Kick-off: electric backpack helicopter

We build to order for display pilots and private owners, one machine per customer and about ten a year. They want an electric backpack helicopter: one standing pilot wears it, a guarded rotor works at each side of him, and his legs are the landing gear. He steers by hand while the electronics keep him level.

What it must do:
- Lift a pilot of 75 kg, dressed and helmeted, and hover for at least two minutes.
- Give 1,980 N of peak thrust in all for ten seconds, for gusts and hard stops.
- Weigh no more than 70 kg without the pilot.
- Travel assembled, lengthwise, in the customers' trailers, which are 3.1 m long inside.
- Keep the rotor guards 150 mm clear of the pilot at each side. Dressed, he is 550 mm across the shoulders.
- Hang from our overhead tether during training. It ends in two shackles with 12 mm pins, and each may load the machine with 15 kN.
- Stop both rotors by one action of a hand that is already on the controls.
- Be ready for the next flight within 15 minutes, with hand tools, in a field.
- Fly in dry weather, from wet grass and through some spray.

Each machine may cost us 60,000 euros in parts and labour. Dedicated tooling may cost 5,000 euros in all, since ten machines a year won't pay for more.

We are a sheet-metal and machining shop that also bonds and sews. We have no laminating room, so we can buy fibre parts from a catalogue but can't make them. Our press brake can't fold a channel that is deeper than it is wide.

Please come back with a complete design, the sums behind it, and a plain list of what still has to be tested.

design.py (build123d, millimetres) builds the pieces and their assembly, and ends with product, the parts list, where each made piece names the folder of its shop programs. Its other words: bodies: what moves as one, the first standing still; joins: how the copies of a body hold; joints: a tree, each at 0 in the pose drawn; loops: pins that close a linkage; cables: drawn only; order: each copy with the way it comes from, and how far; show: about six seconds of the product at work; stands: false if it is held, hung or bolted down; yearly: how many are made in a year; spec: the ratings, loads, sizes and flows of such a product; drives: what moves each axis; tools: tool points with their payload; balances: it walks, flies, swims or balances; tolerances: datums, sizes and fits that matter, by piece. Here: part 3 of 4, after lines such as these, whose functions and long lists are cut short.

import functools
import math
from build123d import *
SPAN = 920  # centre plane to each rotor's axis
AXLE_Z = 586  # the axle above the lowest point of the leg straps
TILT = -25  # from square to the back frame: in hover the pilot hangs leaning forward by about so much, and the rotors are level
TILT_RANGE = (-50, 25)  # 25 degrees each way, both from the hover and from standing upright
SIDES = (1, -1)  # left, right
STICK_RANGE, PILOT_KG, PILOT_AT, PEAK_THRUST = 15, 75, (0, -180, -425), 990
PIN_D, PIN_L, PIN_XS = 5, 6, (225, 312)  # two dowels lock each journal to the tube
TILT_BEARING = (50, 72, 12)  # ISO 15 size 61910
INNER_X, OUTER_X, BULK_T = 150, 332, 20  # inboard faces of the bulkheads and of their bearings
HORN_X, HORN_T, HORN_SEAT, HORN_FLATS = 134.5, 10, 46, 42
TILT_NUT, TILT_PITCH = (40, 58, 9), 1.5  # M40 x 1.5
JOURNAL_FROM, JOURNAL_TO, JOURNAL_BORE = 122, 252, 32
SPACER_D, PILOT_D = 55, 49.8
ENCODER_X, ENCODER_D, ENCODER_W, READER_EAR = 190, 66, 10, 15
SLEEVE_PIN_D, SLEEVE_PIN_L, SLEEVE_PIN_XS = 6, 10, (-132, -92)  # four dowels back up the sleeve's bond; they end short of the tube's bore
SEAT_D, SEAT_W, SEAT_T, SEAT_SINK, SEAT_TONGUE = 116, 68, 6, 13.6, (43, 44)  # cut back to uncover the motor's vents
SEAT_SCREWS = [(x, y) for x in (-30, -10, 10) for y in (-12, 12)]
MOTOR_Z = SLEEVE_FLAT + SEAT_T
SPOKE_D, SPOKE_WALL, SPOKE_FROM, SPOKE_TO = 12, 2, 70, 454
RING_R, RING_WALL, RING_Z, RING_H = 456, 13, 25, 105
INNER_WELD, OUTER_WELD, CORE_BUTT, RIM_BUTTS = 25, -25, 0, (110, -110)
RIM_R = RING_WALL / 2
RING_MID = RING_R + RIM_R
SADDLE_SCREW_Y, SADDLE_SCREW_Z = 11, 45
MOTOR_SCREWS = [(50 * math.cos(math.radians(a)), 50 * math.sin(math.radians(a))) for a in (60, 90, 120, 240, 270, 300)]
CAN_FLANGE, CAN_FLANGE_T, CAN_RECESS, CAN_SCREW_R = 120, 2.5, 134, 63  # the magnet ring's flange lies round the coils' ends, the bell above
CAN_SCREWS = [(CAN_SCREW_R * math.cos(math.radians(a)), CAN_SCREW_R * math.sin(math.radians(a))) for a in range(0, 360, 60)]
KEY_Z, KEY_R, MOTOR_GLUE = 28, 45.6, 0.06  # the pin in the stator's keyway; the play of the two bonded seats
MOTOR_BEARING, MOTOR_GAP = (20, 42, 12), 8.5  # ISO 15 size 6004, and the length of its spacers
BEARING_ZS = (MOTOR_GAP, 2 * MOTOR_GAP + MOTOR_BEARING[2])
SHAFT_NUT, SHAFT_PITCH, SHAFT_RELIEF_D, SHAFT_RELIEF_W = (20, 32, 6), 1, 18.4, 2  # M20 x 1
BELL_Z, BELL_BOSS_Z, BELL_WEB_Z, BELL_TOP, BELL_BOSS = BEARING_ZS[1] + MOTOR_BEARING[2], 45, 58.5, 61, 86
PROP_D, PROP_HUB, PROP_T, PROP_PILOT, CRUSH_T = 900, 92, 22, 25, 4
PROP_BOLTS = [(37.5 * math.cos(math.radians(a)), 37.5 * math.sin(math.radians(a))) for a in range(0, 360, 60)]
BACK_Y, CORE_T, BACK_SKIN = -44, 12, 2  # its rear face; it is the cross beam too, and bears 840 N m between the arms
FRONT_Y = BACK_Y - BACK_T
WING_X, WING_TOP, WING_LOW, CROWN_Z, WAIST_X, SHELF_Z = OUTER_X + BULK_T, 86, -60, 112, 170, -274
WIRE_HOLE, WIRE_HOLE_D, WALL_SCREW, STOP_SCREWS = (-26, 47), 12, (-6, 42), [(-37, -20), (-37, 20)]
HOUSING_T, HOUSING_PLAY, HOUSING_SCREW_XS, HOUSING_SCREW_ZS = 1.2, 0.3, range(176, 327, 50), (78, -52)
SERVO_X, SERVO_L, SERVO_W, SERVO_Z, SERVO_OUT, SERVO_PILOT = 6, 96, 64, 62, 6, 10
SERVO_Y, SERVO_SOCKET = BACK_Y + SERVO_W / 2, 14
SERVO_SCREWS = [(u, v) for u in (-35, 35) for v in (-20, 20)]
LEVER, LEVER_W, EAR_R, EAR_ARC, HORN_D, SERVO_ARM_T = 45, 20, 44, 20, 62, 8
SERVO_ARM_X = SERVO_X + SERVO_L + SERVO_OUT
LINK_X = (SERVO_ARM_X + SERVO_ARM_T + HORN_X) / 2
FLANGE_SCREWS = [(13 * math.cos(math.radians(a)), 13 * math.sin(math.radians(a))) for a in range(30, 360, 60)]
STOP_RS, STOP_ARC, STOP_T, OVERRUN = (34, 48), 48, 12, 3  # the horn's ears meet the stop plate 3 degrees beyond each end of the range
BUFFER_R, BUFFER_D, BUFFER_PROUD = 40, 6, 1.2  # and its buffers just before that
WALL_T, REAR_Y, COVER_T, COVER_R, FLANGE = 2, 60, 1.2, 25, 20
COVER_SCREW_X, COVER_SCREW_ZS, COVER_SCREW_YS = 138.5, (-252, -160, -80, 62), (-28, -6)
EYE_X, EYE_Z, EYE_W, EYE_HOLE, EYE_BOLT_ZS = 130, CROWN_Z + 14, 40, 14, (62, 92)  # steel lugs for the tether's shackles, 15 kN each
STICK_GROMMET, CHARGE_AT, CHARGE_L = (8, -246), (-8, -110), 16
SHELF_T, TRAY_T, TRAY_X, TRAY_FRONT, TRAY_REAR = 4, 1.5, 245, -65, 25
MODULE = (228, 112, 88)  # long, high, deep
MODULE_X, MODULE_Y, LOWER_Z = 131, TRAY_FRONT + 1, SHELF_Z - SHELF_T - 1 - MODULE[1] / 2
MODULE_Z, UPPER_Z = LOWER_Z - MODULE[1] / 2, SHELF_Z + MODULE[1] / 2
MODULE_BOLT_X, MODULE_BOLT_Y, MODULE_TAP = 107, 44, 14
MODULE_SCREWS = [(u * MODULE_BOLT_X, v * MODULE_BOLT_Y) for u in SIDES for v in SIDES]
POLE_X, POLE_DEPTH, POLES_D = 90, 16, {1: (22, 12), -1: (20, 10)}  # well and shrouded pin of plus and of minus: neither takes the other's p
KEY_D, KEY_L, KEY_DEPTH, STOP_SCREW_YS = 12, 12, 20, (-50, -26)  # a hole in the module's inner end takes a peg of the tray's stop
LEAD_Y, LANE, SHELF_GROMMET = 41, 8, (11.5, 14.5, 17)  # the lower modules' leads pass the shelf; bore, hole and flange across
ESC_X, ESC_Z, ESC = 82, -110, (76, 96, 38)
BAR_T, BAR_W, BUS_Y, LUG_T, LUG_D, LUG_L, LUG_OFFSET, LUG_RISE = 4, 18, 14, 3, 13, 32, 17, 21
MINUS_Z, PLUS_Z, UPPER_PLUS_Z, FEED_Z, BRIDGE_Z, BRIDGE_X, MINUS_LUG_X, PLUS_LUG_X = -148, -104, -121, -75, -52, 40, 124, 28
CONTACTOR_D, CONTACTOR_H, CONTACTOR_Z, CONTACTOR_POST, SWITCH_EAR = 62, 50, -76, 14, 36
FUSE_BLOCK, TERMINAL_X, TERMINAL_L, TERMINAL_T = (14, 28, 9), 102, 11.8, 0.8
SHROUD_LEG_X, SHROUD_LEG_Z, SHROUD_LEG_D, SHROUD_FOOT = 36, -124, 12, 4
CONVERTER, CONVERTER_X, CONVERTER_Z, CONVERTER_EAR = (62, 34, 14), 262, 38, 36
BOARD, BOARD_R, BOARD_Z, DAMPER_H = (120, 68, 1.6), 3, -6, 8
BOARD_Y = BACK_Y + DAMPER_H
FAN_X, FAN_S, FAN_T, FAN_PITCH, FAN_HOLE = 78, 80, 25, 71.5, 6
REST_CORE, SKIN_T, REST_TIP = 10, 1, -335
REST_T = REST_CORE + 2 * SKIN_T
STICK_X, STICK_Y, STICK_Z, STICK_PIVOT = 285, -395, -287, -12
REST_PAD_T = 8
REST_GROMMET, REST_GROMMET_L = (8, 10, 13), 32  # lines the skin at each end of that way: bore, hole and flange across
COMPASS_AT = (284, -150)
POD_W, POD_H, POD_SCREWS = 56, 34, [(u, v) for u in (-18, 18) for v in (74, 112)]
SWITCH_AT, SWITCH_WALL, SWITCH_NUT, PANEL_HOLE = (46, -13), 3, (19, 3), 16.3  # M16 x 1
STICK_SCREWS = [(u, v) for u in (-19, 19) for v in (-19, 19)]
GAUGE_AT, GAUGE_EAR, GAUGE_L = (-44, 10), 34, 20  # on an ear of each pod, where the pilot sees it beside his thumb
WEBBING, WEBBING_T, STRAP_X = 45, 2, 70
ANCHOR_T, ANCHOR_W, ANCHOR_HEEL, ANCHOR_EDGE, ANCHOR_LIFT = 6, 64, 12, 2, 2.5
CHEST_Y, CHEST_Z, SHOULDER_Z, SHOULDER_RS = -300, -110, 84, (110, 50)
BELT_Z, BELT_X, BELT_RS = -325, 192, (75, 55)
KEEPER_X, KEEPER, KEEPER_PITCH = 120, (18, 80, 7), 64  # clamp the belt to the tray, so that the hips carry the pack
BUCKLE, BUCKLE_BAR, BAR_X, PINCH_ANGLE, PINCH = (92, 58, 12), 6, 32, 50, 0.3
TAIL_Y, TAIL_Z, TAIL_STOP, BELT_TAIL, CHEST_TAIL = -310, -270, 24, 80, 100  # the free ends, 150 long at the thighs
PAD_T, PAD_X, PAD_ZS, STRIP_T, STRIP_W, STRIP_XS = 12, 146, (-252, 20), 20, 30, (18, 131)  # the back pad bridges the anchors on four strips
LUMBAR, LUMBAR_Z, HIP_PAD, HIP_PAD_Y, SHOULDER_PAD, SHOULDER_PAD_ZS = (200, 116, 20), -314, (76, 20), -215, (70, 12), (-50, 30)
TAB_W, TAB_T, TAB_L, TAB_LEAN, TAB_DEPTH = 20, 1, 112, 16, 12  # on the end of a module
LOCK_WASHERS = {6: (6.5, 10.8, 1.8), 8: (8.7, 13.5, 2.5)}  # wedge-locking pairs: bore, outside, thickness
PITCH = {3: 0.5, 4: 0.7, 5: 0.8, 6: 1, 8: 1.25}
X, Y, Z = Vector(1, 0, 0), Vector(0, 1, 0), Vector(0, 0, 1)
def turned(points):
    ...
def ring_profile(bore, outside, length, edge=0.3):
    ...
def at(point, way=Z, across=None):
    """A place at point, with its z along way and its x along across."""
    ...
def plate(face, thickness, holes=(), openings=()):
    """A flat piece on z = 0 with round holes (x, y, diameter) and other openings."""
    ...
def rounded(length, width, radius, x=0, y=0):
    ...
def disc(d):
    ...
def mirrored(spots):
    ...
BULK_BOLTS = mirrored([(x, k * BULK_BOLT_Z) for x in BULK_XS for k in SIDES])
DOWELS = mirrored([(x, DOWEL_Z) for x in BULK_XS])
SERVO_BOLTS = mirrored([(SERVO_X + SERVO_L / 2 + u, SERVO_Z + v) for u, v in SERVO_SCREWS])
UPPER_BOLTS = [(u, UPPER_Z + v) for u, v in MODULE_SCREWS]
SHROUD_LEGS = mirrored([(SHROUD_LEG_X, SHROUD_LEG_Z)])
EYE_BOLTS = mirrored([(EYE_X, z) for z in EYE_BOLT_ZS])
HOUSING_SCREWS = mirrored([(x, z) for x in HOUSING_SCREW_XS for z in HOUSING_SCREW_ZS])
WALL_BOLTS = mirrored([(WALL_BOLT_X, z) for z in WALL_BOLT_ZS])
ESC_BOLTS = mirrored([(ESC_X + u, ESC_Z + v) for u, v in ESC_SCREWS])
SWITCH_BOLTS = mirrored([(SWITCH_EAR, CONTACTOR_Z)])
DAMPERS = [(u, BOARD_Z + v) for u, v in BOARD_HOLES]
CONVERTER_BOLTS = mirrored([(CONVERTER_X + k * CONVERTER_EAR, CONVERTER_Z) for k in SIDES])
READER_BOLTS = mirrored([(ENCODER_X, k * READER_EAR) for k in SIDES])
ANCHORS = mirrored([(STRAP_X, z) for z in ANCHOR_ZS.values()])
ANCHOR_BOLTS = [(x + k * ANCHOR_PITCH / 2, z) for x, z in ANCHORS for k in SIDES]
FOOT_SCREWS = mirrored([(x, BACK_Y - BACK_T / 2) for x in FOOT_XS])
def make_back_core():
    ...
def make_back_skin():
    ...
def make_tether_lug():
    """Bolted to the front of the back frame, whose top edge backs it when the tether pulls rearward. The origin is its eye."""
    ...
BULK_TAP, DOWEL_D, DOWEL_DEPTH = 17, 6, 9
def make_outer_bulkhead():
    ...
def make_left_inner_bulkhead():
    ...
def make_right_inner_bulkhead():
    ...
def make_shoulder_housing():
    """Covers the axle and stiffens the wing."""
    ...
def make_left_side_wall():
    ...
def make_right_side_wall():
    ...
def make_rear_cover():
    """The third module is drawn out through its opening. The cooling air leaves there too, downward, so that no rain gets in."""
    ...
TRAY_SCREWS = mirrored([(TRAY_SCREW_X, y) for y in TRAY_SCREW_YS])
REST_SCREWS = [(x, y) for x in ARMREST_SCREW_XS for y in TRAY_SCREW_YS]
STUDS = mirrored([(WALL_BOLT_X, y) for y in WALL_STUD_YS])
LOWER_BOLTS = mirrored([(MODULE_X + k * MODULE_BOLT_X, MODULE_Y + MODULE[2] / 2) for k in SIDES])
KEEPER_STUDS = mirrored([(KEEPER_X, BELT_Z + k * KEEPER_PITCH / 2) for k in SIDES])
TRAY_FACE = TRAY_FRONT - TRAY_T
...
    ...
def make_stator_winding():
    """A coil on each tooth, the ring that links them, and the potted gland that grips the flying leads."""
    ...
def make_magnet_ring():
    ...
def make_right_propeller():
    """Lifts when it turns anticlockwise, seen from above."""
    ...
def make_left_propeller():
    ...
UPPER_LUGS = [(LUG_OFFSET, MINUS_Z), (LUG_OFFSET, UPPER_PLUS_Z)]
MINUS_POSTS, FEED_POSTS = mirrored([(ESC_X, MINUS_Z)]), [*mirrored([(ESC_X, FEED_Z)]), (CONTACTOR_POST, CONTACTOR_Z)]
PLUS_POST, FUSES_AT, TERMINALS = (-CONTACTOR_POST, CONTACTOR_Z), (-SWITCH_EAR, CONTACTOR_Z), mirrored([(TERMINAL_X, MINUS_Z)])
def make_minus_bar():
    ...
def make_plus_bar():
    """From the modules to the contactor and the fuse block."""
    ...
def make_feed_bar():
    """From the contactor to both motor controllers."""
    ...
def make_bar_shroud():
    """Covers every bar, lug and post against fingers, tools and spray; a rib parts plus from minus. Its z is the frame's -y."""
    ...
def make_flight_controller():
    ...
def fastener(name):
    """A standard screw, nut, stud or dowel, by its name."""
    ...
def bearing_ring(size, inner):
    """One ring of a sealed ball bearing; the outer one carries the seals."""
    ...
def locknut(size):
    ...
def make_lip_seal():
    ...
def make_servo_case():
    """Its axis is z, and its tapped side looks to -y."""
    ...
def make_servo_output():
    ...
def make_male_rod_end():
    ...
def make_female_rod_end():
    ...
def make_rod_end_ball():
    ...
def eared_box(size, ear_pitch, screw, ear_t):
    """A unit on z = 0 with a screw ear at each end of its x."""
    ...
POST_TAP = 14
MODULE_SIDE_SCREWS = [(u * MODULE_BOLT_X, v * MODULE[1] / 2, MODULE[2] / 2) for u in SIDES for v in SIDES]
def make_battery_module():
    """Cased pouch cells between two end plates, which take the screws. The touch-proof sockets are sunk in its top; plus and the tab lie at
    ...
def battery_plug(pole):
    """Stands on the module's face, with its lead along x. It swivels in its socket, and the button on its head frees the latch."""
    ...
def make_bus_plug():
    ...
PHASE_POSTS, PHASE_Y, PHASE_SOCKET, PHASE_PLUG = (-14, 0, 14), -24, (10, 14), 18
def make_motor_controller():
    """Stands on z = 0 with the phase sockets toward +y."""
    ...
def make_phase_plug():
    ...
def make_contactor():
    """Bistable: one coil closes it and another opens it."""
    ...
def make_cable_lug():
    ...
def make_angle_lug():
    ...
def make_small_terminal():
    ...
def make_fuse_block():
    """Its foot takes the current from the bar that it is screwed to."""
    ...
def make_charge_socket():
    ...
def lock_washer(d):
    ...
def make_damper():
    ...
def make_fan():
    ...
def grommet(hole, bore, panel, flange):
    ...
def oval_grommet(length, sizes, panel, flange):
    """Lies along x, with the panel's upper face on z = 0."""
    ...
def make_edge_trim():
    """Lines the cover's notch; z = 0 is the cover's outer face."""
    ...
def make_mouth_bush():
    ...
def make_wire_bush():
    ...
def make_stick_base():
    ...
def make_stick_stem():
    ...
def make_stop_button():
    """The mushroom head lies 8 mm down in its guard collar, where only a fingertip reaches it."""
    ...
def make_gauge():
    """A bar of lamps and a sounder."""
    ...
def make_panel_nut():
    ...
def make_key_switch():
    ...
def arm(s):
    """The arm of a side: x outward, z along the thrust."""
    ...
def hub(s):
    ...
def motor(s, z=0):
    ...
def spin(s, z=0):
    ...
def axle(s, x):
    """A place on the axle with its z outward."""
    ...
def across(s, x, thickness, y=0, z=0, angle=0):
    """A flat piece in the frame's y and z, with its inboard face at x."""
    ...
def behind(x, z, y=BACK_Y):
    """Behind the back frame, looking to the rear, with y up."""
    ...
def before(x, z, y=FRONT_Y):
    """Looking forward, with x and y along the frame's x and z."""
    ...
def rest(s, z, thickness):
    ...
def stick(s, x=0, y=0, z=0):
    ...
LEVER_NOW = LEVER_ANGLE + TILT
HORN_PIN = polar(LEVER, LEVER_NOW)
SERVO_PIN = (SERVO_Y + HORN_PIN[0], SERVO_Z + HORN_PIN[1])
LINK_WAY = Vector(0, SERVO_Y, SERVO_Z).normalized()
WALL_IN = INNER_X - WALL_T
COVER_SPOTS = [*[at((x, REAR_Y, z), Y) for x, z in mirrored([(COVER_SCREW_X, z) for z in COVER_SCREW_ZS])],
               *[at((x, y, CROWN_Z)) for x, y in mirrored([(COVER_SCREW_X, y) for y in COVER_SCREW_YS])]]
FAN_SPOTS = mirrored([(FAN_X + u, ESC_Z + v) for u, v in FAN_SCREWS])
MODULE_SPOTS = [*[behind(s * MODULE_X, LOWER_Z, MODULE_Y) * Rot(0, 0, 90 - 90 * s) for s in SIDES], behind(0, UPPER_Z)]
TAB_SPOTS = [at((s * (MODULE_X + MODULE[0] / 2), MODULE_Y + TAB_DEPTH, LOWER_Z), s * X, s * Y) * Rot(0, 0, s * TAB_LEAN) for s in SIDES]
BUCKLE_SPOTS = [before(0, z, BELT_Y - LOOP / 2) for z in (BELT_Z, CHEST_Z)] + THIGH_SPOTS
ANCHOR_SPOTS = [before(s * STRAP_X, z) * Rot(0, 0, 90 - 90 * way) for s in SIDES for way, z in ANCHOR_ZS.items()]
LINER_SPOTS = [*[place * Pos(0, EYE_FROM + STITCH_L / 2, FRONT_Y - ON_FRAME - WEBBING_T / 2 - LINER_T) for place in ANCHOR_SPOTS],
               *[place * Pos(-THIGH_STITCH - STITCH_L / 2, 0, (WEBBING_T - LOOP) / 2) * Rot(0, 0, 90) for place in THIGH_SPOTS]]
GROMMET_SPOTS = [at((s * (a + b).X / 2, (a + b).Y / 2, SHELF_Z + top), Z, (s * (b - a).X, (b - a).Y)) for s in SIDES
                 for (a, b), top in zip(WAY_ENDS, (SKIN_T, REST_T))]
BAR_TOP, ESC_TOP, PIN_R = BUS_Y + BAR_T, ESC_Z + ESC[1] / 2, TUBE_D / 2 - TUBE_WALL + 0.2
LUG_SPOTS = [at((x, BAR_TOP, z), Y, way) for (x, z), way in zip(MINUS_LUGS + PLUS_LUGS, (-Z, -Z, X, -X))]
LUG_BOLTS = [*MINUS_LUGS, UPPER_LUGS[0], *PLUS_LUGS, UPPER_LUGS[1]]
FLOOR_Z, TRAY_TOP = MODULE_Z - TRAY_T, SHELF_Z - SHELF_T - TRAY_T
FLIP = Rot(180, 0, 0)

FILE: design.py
SCREWS = {
    "Bulkhead dowel": "ISO2338 6x20", "Bulkhead bolt": "ISO7380 M8x30", "Wall screw": "ISO7380 M4x10", "Wall bolt": "ISO7380 M5x12",
    "Housing screw": "ISO7380 M4x10", "Converter screw": "ISO4762 M3x10", "Reader screw": "ISO4762 M3x10", "Journal pin": f"ISO2338 {PIN_D}x{PIN_L}",
    "Sleeve pin": f"ISO2338 {SLEEVE_PIN_D}x{SLEEVE_PIN_L}", "Seat screw": "ISO10642 M6x20", "Motor screw": "ISO4762 M6x14",
    "Stator pin": f"ISO2338 {PIN_D}x{PIN_L}", "Ring screw": "ISO7380 M3x5", "Propeller bolt": "ISO4762 M8x40", "Saddle screw": "ISO7380 M4x30",
    "Saddle nut": "ISO10511 M4", "Servo bolt": "ISO7380 M5x25", "Servo arm screw": "ISO4762 M4x16", "Horn pin": "ISO4762 M8x30",
    "Servo pin": "ISO4762 M8x30", "Jam nut": "ISO4035 M8", "Stop screw": "ISO4762 M5x25", "Cover nut": "CLINCH M4", "Cover screw": "ISO7380 M4x6",
    "Shelf stud": "STUD M5x15", "Shelf nut": "ISO7040 M5", "Shelf screw": "ISO10642 M5x12", "Tray nut": "CLINCH M5", "Tray screw": "ISO7380 M5x8",
    "Armrest screw": "ISO4762 M5x16", "Pod screw": "ISO4762 M5x16", "Stick screw": "TAPPING 2.9x9.5", "Upper module bolt": "ISO7380 M6x25",
    "Lower module bolt": "ISO7380 M6x12", "Module stop screw": "TAPPING 4.2x13", "Tab screw": "ISO7380 M6x10", "Controller screw": "ISO4762 M4x12",
    "Switchgear screw": "ISO4762 M5x12", "Post screw": "ISO7380 M8x16", "Lug screw": "ISO7380 M8x20", "Lug nut": "ISO7040 M8", "Bar nut": "CLINCH M4",
    "Terminal screw": "ISO7380 M4x8", "Fuse block screw": "ISO7380 M4x20", "Shroud screw": "ISO4762 M4x12", "Board screw": "ISO7380 M3x6",
    "Fan screw": "TAPPING 5.5x13", "Anchor bolt": "ISO7380 M8x25", "Tether bolt": "ISO7380 M8x20", "Keeper stud": "STUD M5x15", "Keeper nut": "ISO7040 M5"}


def copies(piece, places):
    return [Pos(0, 0, AXLE_Z) * place * piece for place in places]


def pair(piece, place):
    """The left copy, then the right one."""
    return copies(piece, map(place, SIDES))


def screws(name, places):
    return copies(fastener(SCREWS[name]), places)


if __name__ == "__main__":
    assembly = Compound(children=[
        *copies(make_back_core(), [before(0, 0, BACK_Y - BACK_SKIN)]),  # Back core
        *copies(make_back_skin(), [before(0, 0, BACK_Y), before(0, 0, FRONT_Y + BACK_SKIN)]),  # Back skin

        *copies(make_left_inner_bulkhead(), [across(1, INNER_X, 0)]),  # Left inner bulkhead
        *copies(make_right_inner_bulkhead(), [across(-1, INNER_X, 0)]),  # Right inner bulkhead
        *pair(make_outer_bulkhead(), lambda s: across(s, OUTER_X, BULK_T)),  # Outer bulkhead
        *screws("Bulkhead dowel", [behind(*p, BACK_Y + DOWEL_DEPTH - 1) * FLIP for p in DOWELS]),  # Bulkhead dowel
        *screws("Bulkhead bolt", [before(*p) for p in BULK_BOLTS]),  # Bulkhead bolt
        *pair(make_tether_lug(), lambda s: before(s * EYE_X, EYE_Z)),  # Tether lug
        *screws("Tether bolt", [before(*p, FRONT_Y - ANCHOR_T) for p in EYE_BOLTS]),  # Tether bolt
        *copies(bearing_ring(TILT_BEARING, False), [axle(s, x) for s in SIDES for x in (INNER_X, OUTER_X)]),  # Tilt bearing outer ring
        *copies(bearing_ring(TILT_BEARING, True), [axle(s, x) for s in SIDES for x in (INNER_X, OUTER_X)]),  # Tilt bearing inner ring
        *pair(make_lip_seal(), lambda s: axle(s, WING_X) * FLIP),  # Lip seal
        *pair(make_shoulder_housing(), lambda s: Pos(s * (INNER_X + WING_X) / 2, 0, 0)),  # Shoulder housing
        *screws("Housing screw", [behind(*p, BACK_Y + HOUSING_T) for p in HOUSING_SCREWS]),  # Housing screw
        *copies(make_left_side_wall(), [Pos(INNER_X, 0, 0)]),  # Left side wall
        *copies(make_right_side_wall(), [Pos(-INNER_X, 0, 0)]),  # Right side wall
        *screws("Wall screw", [at((s * WALL_IN, *WALL_SCREW), -s * X) for s in SIDES]),  # Wall screw
        *screws("Wall bolt", [behind(*p, BACK_Y + WALL_T) for p in WALL_BOLTS]),  # Wall bolt
        *pair(make_stop_plate(), lambda s: across(s, WALL_IN - STOP_T, STOP_T)),  # Stop plate
        *copies(plate(disc(BUFFER_D), STOP_T), [at((s * WALL_IN, *p), -s * X) for s in SIDES for p in BUFFERS]),  # Stop buffer
        *screws("Stop screw", [at((s * (WALL_IN - STOP_T), *p), -s * X) for s in SIDES for p in STOP_SCREWS]),  # Stop screw
        *copies(make_charge_socket(), [at((INNER_X, *CHARGE_AT), X, Z)]),  # Charge socket
        *copies(make_panel_nut(), [at((WALL_IN, *CHARGE_AT), -X, Y)]),  # Socket nut
        *pair(grommet(12, 8, WALL_T, 2), lambda s: at((s * INNER_X, *STICK_GROMMET), s * X)),  # Wall grommet
        *pair(make_wire_bush(), lambda s: at((s * WALL_IN, *WIRE_HOLE), -s * X)),  # Wire bush
        *pair(eared_box(CONVERTER, CONVERTER_EAR, 3, 3), lambda s: behind(s * CONVERTER_X, CONVERTER_Z)),  # Converter
        *screws("Converter screw", [behind(*p, BACK_Y + 3) for p in CONVERTER_BOLTS]),  # Converter screw
        *pair(eared_box((22, 16, -BACK_Y - ENCODER_D / 2 - 0.6), READER_EAR, 3, 3), lambda s: behind(s * ENCODER_X, 0) * Rot(0, 0, 90)),  # Encoder reader
        *screws("Reader screw", [behind(*p, BACK_Y + 3) for p in READER_BOLTS]),  # Reader screw
        *pair(turned(ring_profile(SPACER_D + 0.1, ENCODER_D, ENCODER_W)), lambda s: axle(s, ENCODER_X - ENCODER_W / 2)),  # Encoder ring
        *pair(make_arm_tube(), lambda s: axle(s, 0)),  # Arm tube
        *pair(make_inner_journal(), lambda s: axle(s, 0)),  # Inner journal
        *screws("Journal pin", [arm(s) * at((x, k * PIN_R, 0), k * Y) for s in SIDES for x in PIN_XS for k in SIDES]),  # Journal pin
        *pair(make_mouth_bush(), lambda s: axle(s, JOURNAL_FROM)),  # Mouth bush
        *pair(make_outer_journal(), lambda s: axle(s, 0)),  # Outer journal
        *pair(make_journal_spacer(), lambda s: axle(s, SPACER_FROM)),  # Journal spacer
        *pair(make_horn_ring(), lambda s: axle(s, HORN_X + HORN_T)),  # Horn ring
        *pair(make_horn(), lambda s: across(s, HORN_X, HORN_T, angle=LEVER_NOW)),  # Horn
        *pair(locknut(TILT_NUT), lambda s: axle(s, HORN_X) * FLIP),  # Journal nut
        *pair(make_servo_case(), lambda s: at((s * (SERVO_X + SERVO_L / 2), SERVO_Y, SERVO_Z), s * X, -s * Z)),  # Servo case
        *pair(make_servo_output(), lambda s: at((s * SERVO_ARM_X, SERVO_Y, SERVO_Z), s * X, (0, *HORN_PIN))),  # Servo output
        *screws("Servo bolt", [before(*p) for p in SERVO_BOLTS]),  # Servo bolt
        *pair(make_servo_arm(), lambda s: across(s, SERVO_ARM_X, SERVO_ARM_T, SERVO_Y, SERVO_Z, LEVER_NOW)),  # Servo arm
        *screws("Servo arm screw", [at((s * (SERVO_ARM_X + SERVO_ARM_T), SERVO_Y, SERVO_Z), s * X, (0, *HORN_PIN)) * Pos(*p)
                                    for s in SIDES for p in FLANGE_SCREWS]),  # Servo arm screw
        *pair(make_male_rod_end(), lambda s: at((s * LINK_X, *HORN_PIN), -LINK_WAY, X.cross(-LINK_WAY))),  # Male rod end
        *pair(make_female_rod_end(), lambda s: at((s * LINK_X, *SERVO_PIN), LINK_WAY, X.cross(LINK_WAY))),  # Female rod end
        *screws("Jam nut", [at(Vector(s * LINK_X, *SERVO_PIN) - LINK_WAY * 36, -LINK_WAY, X) for s in SIDES]),  # Jam nut
        *pair(make_rod_end_ball(), lambda s: at((s * LINK_X, *HORN_PIN), X)),  # Male rod end ball
        *pair(make_rod_end_ball(), lambda s: at((s * LINK_X, *SERVO_PIN), X)),  # Female rod end ball
        *copies(make_link_shim(), [at((s * x, *p), k * s * X) for s in SIDES
                                   for x, p, k in ((HORN_X, HORN_PIN, -1), (SERVO_ARM_X + SERVO_ARM_T, SERVO_PIN, 1))]),  # Link shim
        *copies(lock_washer(8), [at((s * (LINK_X + 6 * k), *p), k * s * X) for s in SIDES for p, k in ((HORN_PIN, -1), (SERVO_PIN, 1))]),  # Link washer
        *screws("Horn pin", [at((s * (LINK_X - 6 - LOCK_WASHERS[8][2]), *HORN_PIN), -s * X) for s in SIDES]),  # Horn pin
        *screws("Servo pin", [at((s * (LINK_X + 6 + LOCK_WASHERS[8][2]), *SERVO_PIN), s * X) for s in SIDES]),  # Servo pin
        *pair(make_hub_sleeve(), hub),  # Hub sleeve
        *screws("Sleeve pin", [hub(s) * at((x, k * PIN_R, 0), k * Y) for s in SIDES for x in SLEEVE_PIN_XS for k in SIDES]),  # Sleeve pin
        *copies(make_spoke_socket(), [hub(s) * on_spoke(k, 0) for s in SIDES for k in SIDES]),  # Spoke socket
        *copies(make_spoke(), [hub(s) * on_spoke(k, SPOKE_FROM) for s in SIDES for k in SIDES]),  # Spoke
        *copies(make_spoke_plug(), [hub(s) * on_spoke(k, SPOKE_TO) for s in SIDES for k in SIDES]),  # Spoke plug
        *pair(make_inner_ring_skin(), hub),  # Inner ring skin
        *pair(make_outer_ring_skin(), hub),  # Outer ring skin
        *copies(make_ring_rim(), [hub(s) * Rot(0, 0, butt - 180) * place for s in SIDES
                                  for butt, place in zip(RIM_BUTTS, (Pos(0, 0, RING_Z + RIM_R) * FLIP, Pos(0, 0, RING_Z + RING_H - RIM_R)))]),  # Ring rim
        *pair(make_ring_core(), hub),  # Ring core
        *pair(make_rear_spoke_pad(), hub),  # Rear spoke pad
        *pair(make_front_spoke_pad(), hub),  # Front spoke pad
        *pair(make_saddle_pad(), hub),  # Saddle pad
        *pair(make_ring_saddle(), lambda s: hub(s) * Pos(-RING_MID, 0, 0)),  # Ring saddle
        *screws("Saddle screw", [hub(s) * at((FORK - RING_MID, k * SADDLE_SCREW_Y, SADDLE_SCREW_Z), X) for s in SIDES for k in SIDES]),  # Saddle screw
        *screws("Saddle nut", [hub(s) * at((-FORK - RING_MID, k * SADDLE_SCREW_Y, SADDLE_SCREW_Z), -X) for s in SIDES for k in SIDES]),  # Saddle nut
        *pair(make_motor_seat(), lambda s: motor(s, -SEAT_T)),  # Motor seat
        *screws("Seat screw", [motor(s, -0.1) * Pos(*p) for s in SIDES for p in SEAT_SCREWS]),  # Seat screw
        *pair(make_stator_carrier(), motor),  # Stator carrier
        *copies(lock_washer(6), [motor(s, -SEAT_T) * at(p, -Z) for s in SIDES for p in MOTOR_SCREWS]),  # Motor washer
        *screws("Motor screw", [motor(s, -SEAT_T - LOCK_WASHERS[6][2]) * at(p, -Z) for s in SIDES for p in MOTOR_SCREWS]),  # Motor screw
        *screws("Stator pin", [motor(s) * at((KEY_R, 0, KEY_Z), -X) for s in SIDES]),  # Stator pin
        *pair(make_stator_core(), motor),  # Stator core
        *pair(make_stator_winding(), motor),  # Stator winding
        *copies(bearing_ring(MOTOR_BEARING, False), [motor(s, z) for s in SIDES for z in BEARING_ZS]),  # Motor bearing outer ring
        *copies(bearing_ring(MOTOR_BEARING, True), [motor(s, z) for s in SIDES for z in BEARING_ZS]),  # Motor bearing inner ring
        *copies(make_outer_bearing_spacer(), [motor(s, z - MOTOR_GAP) for s in SIDES for z in BEARING_ZS]),  # Outer bearing spacer
        *pair(make_inner_bearing_spacer(), lambda s: motor(s, BEARING_ZS[1] - MOTOR_GAP)),  # Inner bearing spacer
        *pair(make_rotor_shaft(), spin),  # Rotor shaft
        *pair(locknut(SHAFT_NUT), lambda s: spin(s, MOTOR_GAP) * FLIP),  # Shaft nut
        *pair(make_rotor_bell(), spin),  # Rotor bell
        *pair(make_magnet_ring(), spin),  # Magnet ring
        *screws("Ring screw", [spin(s, BELL_TOP) * Pos(*p) for s in SIDES for p in CAN_SCREWS]),  # Ring screw
        *copies(make_left_propeller(), [spin(1, BELL_TOP)]),  # Left propeller
        *copies(make_right_propeller(), [spin(-1, BELL_TOP)]),  # Right propeller
        *pair(make_crush_plate(), lambda s: spin(s, CRUSH_Z)),  # Crush plate
        *copies(lock_washer(8), [spin(s, CRUSH_Z + CRUSH_T) * Pos(*p) for s in SIDES for p in PROP_BOLTS]),  # Propeller washer
        *screws("Propeller bolt", [spin(s, CRUSH_Z + CRUSH_T + LOCK_WASHERS[8][2]) * Pos(*p) for s in SIDES for p in PROP_BOLTS]),  # Propeller bolt
        *copies(make_shelf(), [Pos(0, 0, SHELF_Z - SHELF_T)]),  # Shelf
        *screws("Shelf stud", [Pos(*p, SHELF_Z - SHELF_T) for p in STUDS]),  # Shelf stud
        *screws("Shelf nut", [Pos(*p, SHELF_Z + WALL_T) for p in STUDS]),  # Shelf nut
        *screws("Shelf screw", [at((*p, SHELF_Z - SHELF_T + 0.1), -Z) for p in FOOT_SCREWS]),  # Shelf screw
        *screws("Tray nut", [Pos(*p, SHELF_Z) for p in TRAY_SCREWS]),  # Tray nut
        *pair(oval_grommet(2 * LANE, SHELF_GROMMET, SHELF_T + TRAY_T, 1.5), lambda s: Pos(s * MODULE_X, LEAD_Y, SHELF_Z)),  # Shelf grommet
        *copies(make_battery_tray(), [Pos(0, 0, 0)]),  # Battery tray
        *copies(make_tray_back(), [Pos(0, 0, 0)]),  # Tray back
        *screws("Tray screw", [at((*p, TRAY_TOP), -Z) for p in TRAY_SCREWS]),  # Tray screw
        *copies(make_module_stop(), [Pos(0, 0, MODULE_Z)]),  # Module stop
        *screws("Module stop screw", [at((0, y, FLOOR_Z), -Z) for y in STOP_SCREW_YS]),  # Module stop screw
        *copies(make_battery_module(), MODULE_SPOTS),  # Battery module
        *copies(battery_plug(1), [place * at((-POLE_X, 0, MODULE[2]), Z, X) for place in MODULE_SPOTS]),  # Plus plug
        *copies(battery_plug(-1), [place * at((POLE_X, 0, MODULE[2]), Z, -X) for place in MODULE_SPOTS]),  # Minus plug
        *copies(make_bus_plug(), [place * Pos(0, 0, MODULE[2]) for place in MODULE_SPOTS]),  # Bus plug
        *screws("Lower module bolt", [at((*p, FLOOR_Z), -Z) for p in LOWER_BOLTS]),  # Lower module bolt
        *screws("Upper module bolt", [before(*p) for p in UPPER_BOLTS]),  # Upper module bolt
        *copies(make_pull_tab(), TAB_SPOTS),  # Pull tab
        *screws("Tab screw", [place * Pos(0, 0, TAB_T) for place in TAB_SPOTS]),  # Tab screw
        *pair(make_motor_controller(), lambda s: behind(s * ESC_X, ESC_Z)),  # Motor controller
        *screws("Controller screw", [behind(*p, BACK_Y + 4) for p in ESC_BOLTS]),  # Controller screw
        *copies(make_contactor(), [behind(0, CONTACTOR_Z)]),  # Contactor
        *copies(make_phase_plug(), [Pos(s * (ESC_X + u), PHASE_Y, ESC_TOP) for s in SIDES for u in PHASE_POSTS]),  # Phase plug
        *screws("Switchgear screw", [behind(*p, BACK_Y + 4) for p in SWITCH_BOLTS]),  # Switchgear screw
        *copies(make_minus_bar(), [before(0, 0, BAR_TOP)]),  # Minus bar
        *copies(make_feed_bar(), [before(0, 0, BAR_TOP)]),  # Feed bar
        *copies(make_plus_bar(), [before(0, 0, BAR_TOP)]),  # Plus bar
        *screws("Post screw", [behind(*p, BAR_TOP) for p in (*MINUS_POSTS, *FEED_POSTS, PLUS_POST)]),  # Post screw
        *copies(make_cable_lug(), LUG_SPOTS),  # Cable lug
        *copies(make_angle_lug(), [behind(*p, BAR_TOP) for p in UPPER_LUGS]),  # Angle lug
        *screws("Lug screw", [behind(*p, BAR_TOP + LUG_T) for p in LUG_BOLTS]),  # Lug screw
        *screws("Lug nut", [before(*p, BUS_Y) for p in LUG_BOLTS]),  # Lug nut
        *screws("Bar nut", [before(*p, BUS_Y) for p in (*TERMINALS, FUSES_AT)]),  # Bar nut
        *copies(make_small_terminal(), [at((x, BAR_TOP, z), Y, Z) for x, z in TERMINALS]),  # Small terminal
        *screws("Terminal screw", [behind(*p, BAR_TOP + TERMINAL_T) for p in TERMINALS]),  # Terminal screw
        *copies(make_fuse_block(), [behind(*FUSES_AT, BAR_TOP)]),  # Fuse block
        *screws("Fuse block screw", [behind(*FUSES_AT, BAR_TOP + FUSE_BLOCK[2])]),  # Fuse block screw
        *copies(make_bar_shroud(), [before(0, 0, 0)]),  # Bar shroud
        *screws("Shroud screw", [behind(*p, BACK_Y + SHROUD_FOOT) for p in SHROUD_LEGS]),  # Shroud screw
        *copies(make_damper(), [behind(*p) for p in DAMPERS]),  # Damper
        *copies(make_flight_controller(), [behind(0, BOARD_Z, BOARD_Y)]),  # Flight controller
        *screws("Board screw", [behind(*p, BOARD_Y + BOARD[2]) for p in DAMPERS]),  # Board screw
        *copies(make_rear_cover(), [Pos(0, 0, 0)]),  # Rear cover
        *screws("Cover nut", [spot * Pos(0, 0, -WALL_T) * FLIP for spot in COVER_SPOTS]),  # Cover nut
        *screws("Cover screw", [spot * Pos(0, 0, COVER_T) for spot in COVER_SPOTS]),  # Cover screw
        *pair(make_fan(), lambda s: behind(s * FAN_X, ESC_Z, REAR_Y - FAN_T)),  # Fan
        *screws("Fan screw", [behind(*p, REAR_Y + COVER_T) for p in FAN_SPOTS]),  # Fan screw
        *copies(make_edge_trim(), [before(0, 0, REAR_Y + COVER_T)]),  # Edge trim
        *pair(make_armrest_core(), lambda s: rest(s, SKIN_T, REST_CORE)),  # Armrest core
        *copies(make_armrest_skin(), [rest(s, z, SKIN_T) for s in SIDES for z in (0, REST_T - SKIN_T)]),  # Armrest skin
        *copies(oval_grommet(REST_GROMMET_L, REST_GROMMET, SKIN_T, 1), GROMMET_SPOTS),  # Armrest grommet
        *copies(plate(rounded(20, 20, 2), 6), [Pos(-COMPASS_AT[0], COMPASS_AT[1], SHELF_Z + SKIN_T)]),  # Compass
        *screws("Armrest screw", [at((*p, TRAY_TOP), -Z) for p in mirrored(REST_SCREWS)]),  # Armrest screw
        *pair(make_arm_pad(), lambda s: rest(s, REST_T, REST_PAD_T)),  # Arm pad
        *copies(make_left_stick_pod(), [stick(1)]),  # Left stick pod
        *copies(make_right_stick_pod(), [stick(-1)]),  # Right stick pod
        *screws("Pod screw", [stick(s, *p, POD_RISE - 6) * FLIP for s in SIDES for p in POD_SCREWS]),  # Pod screw
        *pair(make_stick_base(), stick),  # Stick base
        *pair(make_stick_stem(), stick),  # Stick stem
        *screws("Stick screw", [stick(s, *p, 3) for s in SIDES for p in STICK_SCREWS]),  # Stick screw
        *pair(make_grip(), stick),  # Grip
        *copies(make_stop_button(), [stick(1) * at((-POD_W / 2, *SWITCH_AT), -X)]),  # Stop button
        *copies(make_key_switch(), [stick(-1) * at((POD_W / 2, *SWITCH_AT), X, Z)]),  # Key switch
        *pair(make_panel_nut(), lambda s: stick(s) * at((s * (SWITCH_WALL - POD_W / 2), *SWITCH_AT), s * X, Y)),  # Switch nut
        *pair(make_gauge(), lambda s: stick(s, s * GAUGE_AT[0], GAUGE_AT[1])),  # Gauge
        *pair(make_panel_nut(), lambda s: stick(s, s * GAUGE_AT[0], GAUGE_AT[1], -SWITCH_WALL) * FLIP),  # Gauge nut
        *copies(make_pad_strip(), [before(s * x, sum(PAD_ZS) / 2) for s in SIDES for x in STRIP_XS]),  # Pad strip
        *copies(make_back_pad(), [before(0, 0, FRONT_Y - STRIP_T)]),  # Back pad
        *copies(make_lumbar_pad(), [before(0, LUMBAR_Z, ON_FRAME - WEBBING_T / 2)]),  # Lumbar pad
        *pair(make_shoulder_strap(), lambda s: Pos(s * STRAP_X, 0, 0)),  # Shoulder strap
        *pair(make_shoulder_pad(), lambda s: Pos(s * STRAP_X, 0, 0)),  # Shoulder pad
        *pair(make_tail_stop(), lambda s: before(s * STRAP_X, TAIL_Z - TAIL_STOP / 2, TAIL_Y - WEBBING_T / 2)),  # Tail stop
        *pair(make_leg_strap(), lambda s: Pos(s * STRAP_X, 0, 0)),  # Leg strap
        *copies(make_stitch_liner(), LINER_SPOTS),  # Stitch liner
        *copies(make_anchor_spacer(), ANCHOR_SPOTS),  # Anchor spacer
        *copies(make_strap_anchor(), [place * Pos(0, 0, ANCHOR_LIFT) for place in ANCHOR_SPOTS]),  # Strap anchor
        *copies(lock_washer(8), [before(*p, ANCHOR_Y - ANCHOR_T) for p in ANCHOR_BOLTS]),  # Anchor washer
        *screws("Anchor bolt", [before(*p, ANCHOR_Y - ANCHOR_T - LOCK_WASHERS[8][2]) for p in ANCHOR_BOLTS]),  # Anchor bolt
        *copies(make_waist_belt(), [Pos(0, 0, BELT_Z)]),  # Waist belt
        *pair(make_hip_pad(), lambda s: Pos(0, 0, BELT_Z) * Rot(0, 90 - 90 * s, 0)),  # Hip pad
        *pair(make_belt_keeper(), lambda s: before(s * KEEPER_X, BELT_Z, TRAY_FACE)),  # Belt keeper
        *screws("Keeper stud", [before(*p, TRAY_FRONT) for p in KEEPER_STUDS]),  # Keeper stud
        *screws("Keeper nut", [before(*p, TRAY_FACE - KEEPER[2]) for p in KEEPER_STUDS]),  # Keeper nut
        *pair(make_chest_strap(), lambda s: Pos(0, 0, CHEST_Z) * Rot(0, 90 - 90 * s, 0)),  # Chest strap
        *copies(make_buckle(), BUCKLE_SPOTS),  # Buckle
        *copies(make_buckle_slider(), [place * at((k * BAR_X, 0, 0), Y) for place in BUCKLE_SPOTS for k in SIDES]),  # Buckle slider
    ])


# ======== Pieces
BLACK, RING_GREY, BRIGHT = "#1a1b1f anodised", "#33373f paint", "aluminium"
AL_5052, AL_6061, AL_7075, CR_MO, STAINLESS = "aluminium 5052-H32", "aluminium 6061-T6", "aluminium 7075-T6", "alloy steel 42CrMo4", "stainless steel 304"

MADE = [
    (AL_6061, BLACK, ["Back core", "Armrest core", "Armrest skin", "Shelf", "Hub sleeve", "Spoke socket"]),
    (AL_6061, BRIGHT, ["Journal spacer"]),
    (AL_5052, BLACK, ["Shoulder housing", "Left side wall", "Right side wall", "Rear cover", "Battery tray", "Tray back"]),
    (AL_5052, RING_GREY, ["Inner ring skin", "Outer ring skin"]),
    ("aluminium 6063-T6", RING_GREY, ["Ring rim"]),
    (AL_7075, BLACK, ["Left inner bulkhead", "Right inner bulkhead", "Outer bulkhead", "Arm tube", "Motor seat", "Stator carrier", "Rotor bell",
                      "Crush plate", "Back skin", "Spoke"]),
    (AL_7075, BRIGHT, ["Horn", "Horn ring", "Servo arm", "Stop plate"]),
    (CR_MO, "blackened steel", ["Inner journal", "Outer journal", "Rotor shaft", "Link shim"]),
    (CR_MO, "zinc steel", ["Strap anchor", "Tether lug"]),
    (STAINLESS, STAINLESS, ["Anchor spacer", "Inner bearing spacer", "Outer bearing spacer"]),
    ("copper", "orange paint", ["Minus bar", "Plus bar", "Feed bar"]),
    ("PA12", "black plastic", ["Left stick pod", "Right stick pod", "Grip", "Ring saddle", "Spoke plug", "Rear spoke pad", "Front spoke pad", "Saddle pad",
                               "Module stop", "Bar shroud", "Belt keeper"]),
    # The ring's core is rigid foam, the pads are soft; one word for both
    ("foam", "black foam", ["Ring core", "Back pad", "Pad strip", "Lumbar pad", "Hip pad", "Shoulder pad", "Arm pad"]),
    # Polyester harness webbing of 22 kN
    ("fabric", "black fabric", ["Shoulder strap", "Leg strap", "Waist belt", "Chest strap", "Stitch liner", "Tail stop"]),
    ("fabric", "red fabric", ["Pull tab"]),
    ("FR4", "green plastic", ["Flight controller"])]


def thread(d, start, end, male=False, pitch=None):
    return {"male": male, "d": d, "pitch": pitch or PITCH[d], "from": list(start), "to": list(end)}


def tapped_down(d, spots, top, depth):
    return [thread(d, (*p, top), (*p, top - depth)) for p in spots]


def bought(name, material, finish, grams, threads=()):
    return {"bought": name, "material": material, "finish": finish, "grams": grams, **({"threads": list(threads)} if threads else {})}


POST_TOP = BUS_Y - BACK_Y
SERVO = "brushless servo actuator 24 V 200 W with 100:1 strain wave gearbox, power-off brake, absolute encoder, CAN driver, braking chopper and enable input"
STATOR = "wound outrunner stator 122 x 45, 36 slots, 61 rpm/V, 25 kW and 33 kW peak, with thermistor and 35 mm2 flying leads"
HARNESS_BUCKLE = "quick-release harness buckle for 45 mm webbing with self-locking slider adjusters, 18 kN"
WEDGE_WASHER = bought("wedge-locking washer pair M8", "steel", "zinc steel", 1.5)
STICK = "three-axis Hall joystick 3.3 V, spring centred"
SWITCH_THREAD = [thread(16, (0, 0, 0), (0, 0, -10), True, 1)]
PANEL_NUT = bought("panel nut M16x1", "brass", "chrome", 3, [thread(16, (0, 0, 0), (0, 0, SWITCH_NUT[1]), pitch=1)])
BOUGHT = {
    "Tilt bearing outer ring": bought("ball bearing 61910-2RS 50x72x12", "steel", "steel", 75),
    "Tilt bearing inner ring": bought("ball bearing 61910-2RS 50x72x12", "steel", "steel", 55),
    "Motor bearing outer ring": bought("ball bearing 6004-2RS 20x42x12", "steel", "steel", 45),
    "Motor bearing inner ring": bought("ball bearing 6004-2RS 20x42x12", "steel", "steel", 24),
    "Lip seal": bought("radial shaft seal DIN 3760 55x72x7", "rubber NBR", "black rubber", 22),
    "Journal nut": bought("self-locking bearing nut M40x1.5", "steel", "steel", 85, [thread(TILT_NUT[0], (0, 0, 0), (0, 0, TILT_NUT[2]), pitch=TILT_PITCH)]),
    "Shaft nut": bought("self-locking bearing nut M20x1", "steel", "steel", 19, [thread(SHAFT_NUT[0], (0, 0, 0), (0, 0, SHAFT_NUT[2]), pitch=SHAFT_PITCH)]),
    "Servo case": bought(SERVO, "aluminium", "dark grey paint", 1200, [thread(5, (v, -SERVO_W / 2, u), (v, 13 - SERVO_W / 2, u)) for u, v in SERVO_SCREWS]),
    "Servo output": bought(SERVO, "steel", "steel", 160, tapped_down(4, FLANGE_SCREWS, 0, 11)),
    "Male rod end": bought("rod end ISO 12240-4 M8 male", "steel", "zinc steel", 28, [thread(8, (0, 0, -17), (0, 0, -42), True)]),
    "Male rod end ball": bought("rod end ISO 12240-4 M8 male", "steel", "chrome", 10),
    "Female rod end": bought("rod end ISO 12240-4 M8 female", "steel", "zinc steel", 34, tapped_down(8, [(0, 0)], -20, 16)),
    "Female rod end ball": bought("rod end ISO 12240-4 M8 female", "steel", "chrome", 10),
    "Stop buffer": bought("rubber cord 6 x 12, 90 Shore A", "rubber NBR", "black rubber", 0.4),
    "Motor washer": bought("wedge-locking washer pair M6", "steel", "zinc steel", 0.7),
    "Propeller washer": WEDGE_WASHER,
    "Link washer": WEDGE_WASHER,
    "Anchor washer": WEDGE_WASHER,
    "Encoder ring": bought("absolute magnetic encoder ring 55 x 66", "steel", "steel", 60),
    "Encoder reader": bought("absolute magnetic encoder read head 5 V", "aluminium", "black plastic", 12),
    "Stator core": bought(STATOR, "steel", "steel", 1090),
    "Stator winding": bought(STATOR, "copper", "copper", 760),
    "Magnet ring": bought("outrunner rotor ring 136 x 52 with 42 magnets 45 long and a tapped flange", "steel", "black paint", 920,
                          tapped_down(3, CAN_SCREWS, BELL_WEB_Z, CAN_FLANGE_T)),
    "Left propeller": bought("wide-blade carbon propeller 900 x 590, clockwise", "carbon fibre", "black plastic", 530),
    "Right propeller": bought("wide-blade carbon propeller 900 x 590, anticlockwise", "carbon fibre", "black plastic", 530),
    # Its protection board balances, warns and ends a charge; it never opens under flight load
    "Battery module": bought("lithium battery module 28S 103.6 V 6.8 Ah 45C with protection board, 350 A fuse, thermistor and touch-proof sockets", "aluminium",
                             "#2a2c31 plastic", 5200,
                             [*tapped_down(6, MODULE_SCREWS, MODULE_TAP, MODULE_TAP), thread(6, (-MODULE[0] / 2, 0, TAB_DEPTH), (11 - MODULE[0] / 2, 0, TAB_DEPTH)),
                              *[thread(6, (x, y, z), (x, y - math.copysign(MODULE_TAP, y), z)) for x, y, z in MODULE_SIDE_SCREWS]]),
    "Plus plug": bought("touch-proof latching battery plug 1000 V 300 A for 35 mm2, coded plus", "PA6", "orange plastic", 60),
    "Minus plug": bought("touch-proof latching battery plug 1000 V 300 A for 35 mm2, coded minus", "PA6", "black plastic", 60),
    "Bus plug": bought("keyed push-pull plug, 4 poles, 30 V 2 A", "PA6", "black plastic", 6),
    "Motor controller": bought("brushless motor controller 150 V 320 A, 450 A peak, with isolated CAN and PWM inputs", "aluminium", "dark grey paint", 750,
                               tapped_down(8, [(0, z - ESC_Z) for z in (MINUS_Z, FEED_Z)], POST_TOP, POST_TAP)),
    "Phase plug": bought("insulated locking bullet plug 10 mm, 400 A peak, for 35 mm2", "PA6", "orange plastic", 22),
    "Contactor": bought("sealed bistable contactor 150 V 800 A with precharge and auxiliary contact, two coils 24 V 16 W", "PBT", "black plastic", 750,
                        tapped_down(8, mirrored([(CONTACTOR_POST, 0)]), POST_TOP, POST_TAP)),
    "Cable lug": bought("sleeved ring terminal 35 mm2 M8", "copper", "tin", 16),
    "Angle lug": bought("sleeved right-angle ring terminal 35 mm2 M8", "copper", "tin", 16),
    "Small terminal": bought("bare ring terminal 2.5 mm2 M4", "copper", "tin", 0.7),
    "Fuse block": bought("bolt-on fuse block 125 V DC with fuses of 6 A, 6 A and 15 A", "PBT", "black plastic", 15),
    "Charge socket": bought("keyed two-pole panel socket M16 with shrouded contacts, 125 V 15 A", "PA6", "black plastic", 12, SWITCH_THREAD),
    "Converter": bought("DC converter 60-160 V to 24 V 300 W", "aluminium", "black paint", 90),
    "Damper": bought("rubber mount 8 x 8 M3", "rubber", "black rubber", 2, [thread(3, (0, 0, 0), (0, 0, -6), True), *tapped_down(3, [(0, 0)], DAMPER_H, 5.5)]),
    "Fan": bought("fan 80 x 25, 24 V 6 W", "PBT", "black plastic", 90),
    "Wall grommet": bought("rubber grommet 8 x 12 x 2", "rubber", "black rubber", 1),
    "Edge trim": bought("self-adhesive edge trim for a 1.2 mm edge, 140 long", "PVC", "black plastic", 2),
    "Mouth bush": bought("flanged nylon cable bush 28 x 32 x 32", "PA6", "black plastic", 8),
    "Armrest grommet": bought("oval rubber grommet 8 x 40 x 1", "rubber", "black rubber", 1),
    "Wire bush": bought("nylon cable bush 10 x 12 x 22", "PA6", "black plastic", 1),
    "Shelf grommet": bought("oval rubber grommet 11.5 x 27.5 x 5.5", "rubber", "black rubber", 2),
    "Stick base": bought(STICK, "PA6", "black plastic", 55),
    "Stick stem": bought(STICK, "steel", "blackened steel", 45),
    "Stop button": bought("guarded latching stop button M16, two poles, normally open, 24 V 3 A", "PA6", "red plastic", 26, SWITCH_THREAD),
    "Key switch": bought("changeover key switch M16, 24 V 3 A", "zinc", "chrome", 30, SWITCH_THREAD),
    "Gauge": bought("panel battery gauge M16 with lamp bar, 100 dB sounder and CAN, 24 V 1 W", "ABS", "black plastic", 18, SWITCH_THREAD),
    "Gauge nut": PANEL_NUT,
    "Switch nut": PANEL_NUT,
    "Socket nut": PANEL_NUT,
    "Compass": bought("three-axis compass module 5 V", "ABS", "black plastic", 4),
    "Buckle": bought(HARNESS_BUCKLE, "aluminium", "#a8281e paint", 100),
    "Buckle slider": bought(HARNESS_BUCKLE, "steel", "blackened steel", 13)}
PIECES = {**{name: {"folder": name.lower().replace(" ", "_"), "material": material, "finish": finish} for material, finish, names in MADE for name in names},
          **{name: {"bought": size} for name, size in SCREWS.items()}, **BOUGHT}


# ======== Copies, by side
NAME = {1: "left", -1: "right"}


def one(name, s=1):
    return f"{name}-{1 + (s < 0)}"


def some(name, s, count=2):
    """The copies of one side."""
    return [f"{name}-{count * (s < 0) + k + 1}" for k in range(count)]


def every(name, count):
    return [f"{name}-{k + 1}" for k in range(count if isinstance(count, int) else len(count))]


def handed(name, s):
    return f"{NAME[s].title()} {name}-1"


def spot(x, y, z):
    return [x, y, z + AXLE_Z]


def tilted(s, x, y=0, z=0):
    """A point of an arm, in the frame's sizes."""
    return Vector(s * x, y, z).rotate(Axis.X, TILT)


THRUST = tilted(1, 0, 0, 1)


def bodies(s):
    side, each = NAME[s], lambda *names: [one(name, s) for name in names]
    return {
        f"{side} arm": [*each("Arm tube", "Inner journal", "Outer journal", "Journal spacer", "Encoder ring", "Horn ring", "Horn", "Journal nut", "Horn pin",
                              "Mouth bush", "Male rod end ball", "Hub sleeve", "Inner ring skin", "Outer ring skin", "Ring core", "Rear spoke pad",
                              "Front spoke pad", "Saddle pad", "Ring saddle", "Motor seat", "Stator carrier", "Stator pin", "Stator core", "Stator winding"),
                        some("Link shim", s)[0], some("Link washer", s)[0], *some("Journal pin", s, 4), *some("Sleeve pin", s, 4),
                        *[copy for name in ("Seat screw", "Motor washer", "Motor screw") for copy in some(name, s, 6)],
                        *[copy for name in ("Tilt bearing inner ring", "Spoke socket", "Spoke", "Spoke plug", "Ring rim", "Saddle screw", "Saddle nut",
                                            "Motor bearing outer ring", "Outer bearing spacer") for copy in some(name, s)]],
        f"{side} rotor": [*each("Rotor shaft", "Shaft nut", "Inner bearing spacer", "Rotor bell", "Magnet ring", "Crush plate"), handed("propeller", s),
                          *some("Motor bearing inner ring", s),
                          *[copy for name in ("Ring screw", "Propeller washer", "Propeller bolt") for copy in some(name, s, 6)]],
        f"{side} servo arm": [*each("Servo output", "Servo arm", "Servo pin", "Female rod end ball"), some("Link shim", s)[1], some("Link washer", s)[1],
                              *some("Servo arm screw", s, 6)],
        f"{side} link": each("Male rod end", "Female rod end", "Jam nut"),
        f"{side} stick": each("Stick stem", "Grip")}


def cover_nuts(s):
    """Those of the rear flange, then those of the top one."""
    return some("Cover nut", s, len(COVER_SCREW_ZS)) + [f"Cover nut-{2 * len(COVER_SCREW_ZS) + k}" for k in ((1, 2) if s > 0 else (3, 4))]


def joins(s):
    def each(kind, first, *others):
        return [[first, other, kind] for other in others]

    tube, skins = one("Arm tube", s), [one(f"{k} ring skin", s) for k in ("Inner", "Outer")]
    pads = [one(f"{k} pad", s) for k in ("Rear spoke", "Front spoke", "Saddle")]
    outer, inner, pins = some("Tilt bearing outer ring", s), some("Tilt bearing inner ring", s), some("Journal pin", s, 4)
    shoulder, leg, liners = one("Shoulder strap", s), one("Leg strap", s), some("Stitch liner", s)
    found = [*each("press", "Back core-1", *some("Bulkhead dowel", s)), *each("press", handed("inner bulkhead", s), outer[0], one("Wire bush", s)),
             *each("press", one("Outer bulkhead", s), one("Lip seal", s)), *each("press", handed("side wall", s), *cover_nuts(s)),
             *each("press", "Shelf-1", *some("Shelf stud", s), *some("Tray nut", s)), *each("press", "Battery tray-1", *some("Keeper stud", s)),
             *each("glue", one("Stop plate", s), *some("Stop buffer", s)),
             *each("glue", tube, *[one(name, s) for name in ("Inner journal", "Outer journal", "Hub sleeve", "Ring saddle")]),
             *each("press", one("Inner journal", s), inner[0], *pins[:2], one("Mouth bush", s)), *each("press", one("Outer journal", s), inner[1], *pins[2:]),
             *each("glue", one("Journal spacer", s), one("Encoder ring", s)), *each("glue", one("Hub sleeve", s), *some("Spoke socket", s)),
             *each("press", one("Hub sleeve", s), *some("Sleeve pin", s, 4)), *each("press", tube, *some("Sleeve pin", s, 4)),
             *each("press", one("Stator carrier", s), one("Stator pin", s), *some("Motor bearing outer ring", s)),
             *each("press", one("Rotor shaft", s), one("Rotor bell", s), *some("Motor bearing inner ring", s)),
             # retaining compound for 180 C; the pin and the ring's screws can carry the torque without it
             *each("glue", one("Stator carrier", s), one("Stator core", s)), *each("glue", one("Rotor bell", s), one("Magnet ring", s)),
             *each("glue", one("Armrest core", s), *some("Armrest skin", s)), *each("glue", one("Arm pad", s), some("Armrest skin", s)[1]),
             *each("glue", one("Stick stem", s), one("Grip", s)),
             *[join for strip in some("Pad strip", s) for join in each("glue", strip, "Back skin-2", "Back pad-1")],
             *each("sew", shoulder, liners[0], "Waist belt-1", one("Chest strap", s), one("Tail stop", s)),
             *each("sew", leg, liners[1], thigh_liner(s), "Waist belt-1"), *each("glue", shoulder, one("Shoulder pad", s)),
             *each("glue", leg, "Lumbar pad-1"), *each("glue", "Waist belt-1", one("Hip pad", s)),
             # a sliding fit, so that the outer bearing finds its own place; retaining compound is wicked in once the journal's nut is tight
             *each("glue", one("Outer bulkhead", s), outer[1])]
    for skin in skins:
        found += each("glue", skin, one("Ring core", s), *some("Ring rim", s), *pads)
    # The saddle and the spokes cure in a jig that stands on the rotor's shaft and holds the ring round it, 6.5 from the blades' tips
    for spoke, socket, plug, pad in zip(some("Spoke", s), some("Spoke socket", s), some("Spoke plug", s), pads):
        found += each("glue", spoke, socket, plug, pad)
    return found


def thigh_liner(s):
    return f"Stitch liner-{len(ANCHORS) + 1 + (s < 0)}"


def module_plugs(k):
    return [f"{name} plug-{k}" for name in ("Plus", "Minus", "Bus")]


CENTRE_JOINS = [*[["Back core-1", skin, "glue"] for skin in every("Back skin", 2)], ["Compass-1", "Armrest skin-3", "glue"],
                ["Rear cover-1", "Edge trim-1", "glue"], ["Battery tray-1", "Tray back-1", "weld"], ["Plus bar-1", "Bar nut-3", "press"],
                *[["Minus bar-1", nut, "press"] for nut in every("Bar nut", 2)],
                *[[f"Battery module-{k}", plug, "press"] for k in (1, 2, 3) for plug in module_plugs(k)],
                *[[one("Motor controller", s), plug, "press"] for s in SIDES for plug in some("Phase plug", s, 3)]]


def joints(s):
    side, swing = NAME[s], [end - TILT for end in TILT_RANGE]
    return [{"name": f"{side} tilt", "type": "hinge", "on": "frame", "moves": f"{side} arm", "at": spot(s * OUTER_X, 0, 0), "axis": [1, 0, 0], "range": swing},
            {"name": f"{side} spin", "type": "hinge", "on": f"{side} arm", "moves": f"{side} rotor", "at": spot(*tilted(s, SPAN, 0, MOTOR_Z)),
             "axis": list(THRUST * -s)},
            {"name": f"{side} servo", "type": "hinge", "on": "frame", "moves": f"{side} servo arm", "at": spot(s * SERVO_ARM_X, SERVO_Y, SERVO_Z),
             "axis": [1, 0, 0]},
            {"name": f"{side} link", "type": "hinge", "on": f"{side} servo arm", "moves": f"{side} link", "at": spot(s * LINK_X, *SERVO_PIN),
             "axis": [1, 0, 0]},
            # The hand holds the stick over; let go, the springs inside the unit centre it
            {"name": f"{side} stick", "type": "ball", "on": "frame", "moves": f"{side} stick", "at": spot(s * STICK_X, STICK_Y, STICK_Z + STICK_PIVOT),
             "axis": [0, 0, 1], "range": {way: [-STICK_RANGE, STICK_RANGE] for way in ("tilt", "lean", "turn")}, "holds_by": "hand"}]


def drives(s):
    """The servo's 0.4 N m through 100:1 at 75%, and the link's 1:1. A rotor hovers at 4150 rpm with 40 N m; its peak thrust takes full speed and torque.

    The rotor motor bears its rated torque for the minutes of a flight, not without end.
    """
    return [{"joint": f"{NAME[s]} tilt", "by": [one("Servo case", s), one("Servo output", s)], "rated": 30, "peak": 60, "speed": 120, "brake": True},
            {"joint": f"{NAME[s]} spin", "by": [one("Stator core", s), one("Magnet ring", s)], "rated": 51, "peak": 62.5, "speed": 5050 * 6}]


# ======== Order of assembly
def put(what, way=None, travel=60):
    return {"put": [what] if isinstance(what, str) else list(what), **({"from": list(way), "travel": travel} if way else {})}


def group(name, steps, way, travel):
    return [{"group": name, "steps": steps}, put(f"@{name}", way, travel)]


def bearing(name, s, k):
    return [some(f"{name} bearing {ring} ring", s)[k] for ring in ("outer", "inner")]


def bar_steps(pole, name, nuts):
    """The lugs are bolted to a bar on the bench."""
    return group(f"{name} bar", [put(f"{name.title()} bar-1"), put(nuts, -Y), put([*some("Cable lug", -pole), one("Angle lug", -pole)], Y),
                                 put(some("Lug screw", -pole, 3), Y), put(some("Lug nut", -pole, 3), -Y)], Y, 90)


def power_steps():
    return [put("Back core-1"), put("Back skin-1", Y), put("Back skin-2", -Y), put([*every("Motor controller", 2), "Contactor-1"], Y, 130),
            put(every("Controller screw", ESC_BOLTS) + every("Switchgear screw", SWITCH_BOLTS), Y, 130),
            put(every("Damper", DAMPERS) + every("Converter", 2) + every("Encoder reader", 2), Y, 130), put("Flight controller-1", Y, 130),
            put(every("Board screw", DAMPERS) + every("Converter screw", 4) + every("Reader screw", 4), Y, 130),
            *bar_steps(-1, "minus", every("Bar nut", 2)), *bar_steps(1, "plus", "Bar nut-3"), put("Feed bar-1", Y, 90), put(every("Post screw", 6), Y, 90),
            put(["Fuse block-1", *every("Small terminal", 2)], Y, 90), put(["Fuse block screw-1", *every("Terminal screw", 2)], Y, 90),
            put("Bar shroud-1", Y, 130), put(every("Shroud screw", 2), Y, 130), put(every("Tether lug", 2), -Y), put(every("Tether bolt", EYE_BOLTS), -Y)]


def arm_steps(s):
    side, out, aside = NAME[s], X * s, tilted(s, 0, 1)

    def pinned(pins):
        return [put(pins[k::2], aside * (way * s), 30) for k, way in enumerate(SIDES)]

    return [
        *group(f"{side} side wall", [
            put(handed("side wall", s)), put(cover_nuts(s)[:4], -Y, 20), put(cover_nuts(s)[4:], -Z, 20), put(one("Wall grommet", s), out, 20),
            *([put("Charge socket-1", out), put("Socket nut-1", -out)] if s > 0 else []),
            *group(f"{side} inner bulkhead", [put(handed("inner bulkhead", s)), put(bearing("Tilt", s, 0), -out)], out, 60),
            *group(f"{side} stop", [put(one("Stop plate", s)), put(some("Stop buffer", s), -out)], -out, 60),
            put([one("Wall screw", s), *some("Stop screw", s), one("Wire bush", s)], -out)], Y, 180),
        put(some("Bulkhead dowel", s)[0], -Y), put(some("Bulkhead bolt", s, 4)[:2], -Y), put(some("Wall bolt", s, 4), Y, 130),
        *group(f"{side} arm", [
            put(one("Arm tube", s)), put(one("Outer journal", s), -out, 240), *pinned(some("Journal pin", s, 4)[2:]), put(one("Ring saddle", s), out, 430),
            put(one("Hub sleeve", s), out, 100), *pinned(some("Sleeve pin", s, 4)),
            *group(f"{side} outer bulkhead", [put(one("Outer bulkhead", s)), put(bearing("Tilt", s, 1), -out), put(one("Lip seal", s), out)], -out, 230),
            put(one("Inner journal", s), -out, 120), *pinned(some("Journal pin", s, 4)[:2]),
            put(one("Journal spacer", s), -out, 230), put(one("Encoder ring", s), -out, 90)], out, 260),
        put(some("Bulkhead dowel", s)[1], -Y), put(some("Bulkhead bolt", s, 4)[2:], -Y),
        *[{"put": [one(name, s)], "path": [list(out * -36), [0, 0, 200]]} for name in ("Horn ring", "Horn", "Journal nut", "Mouth bush")],
        *group(f"{side} servo", [
            put([one("Servo case", s), one("Servo output", s)]), put(one("Servo arm", s), out), put(some("Servo arm screw", s, 6), out),
            put(some("Link shim", s)[1], out),
            *group(f"{side} link", [put([one("Male rod end", s), one("Male rod end ball", s)]), put(one("Jam nut", s), LINK_WAY),
                                    put([one("Female rod end", s), one("Female rod end ball", s)], LINK_WAY)], out, 40),
            put(some("Link washer", s)[1], out), put(one("Servo pin", s), out)], Z, 180),
        put(some("Servo bolt", s, 4), -Y), {"put": [some("Link shim", s)[0]], "path": [[0, 5, 0], [0, 0, 160]]},
        *[{"put": [copy], "path": [list(out * -33), [0, 60, 0]]} for copy in (some("Link washer", s)[0], one("Horn pin", s))],
        {"put": [one("Shoulder housing", s)], "path": [list(out * 6), [0, 130, 0]]}, put(some("Housing screw", s, 8), Y, 130)]
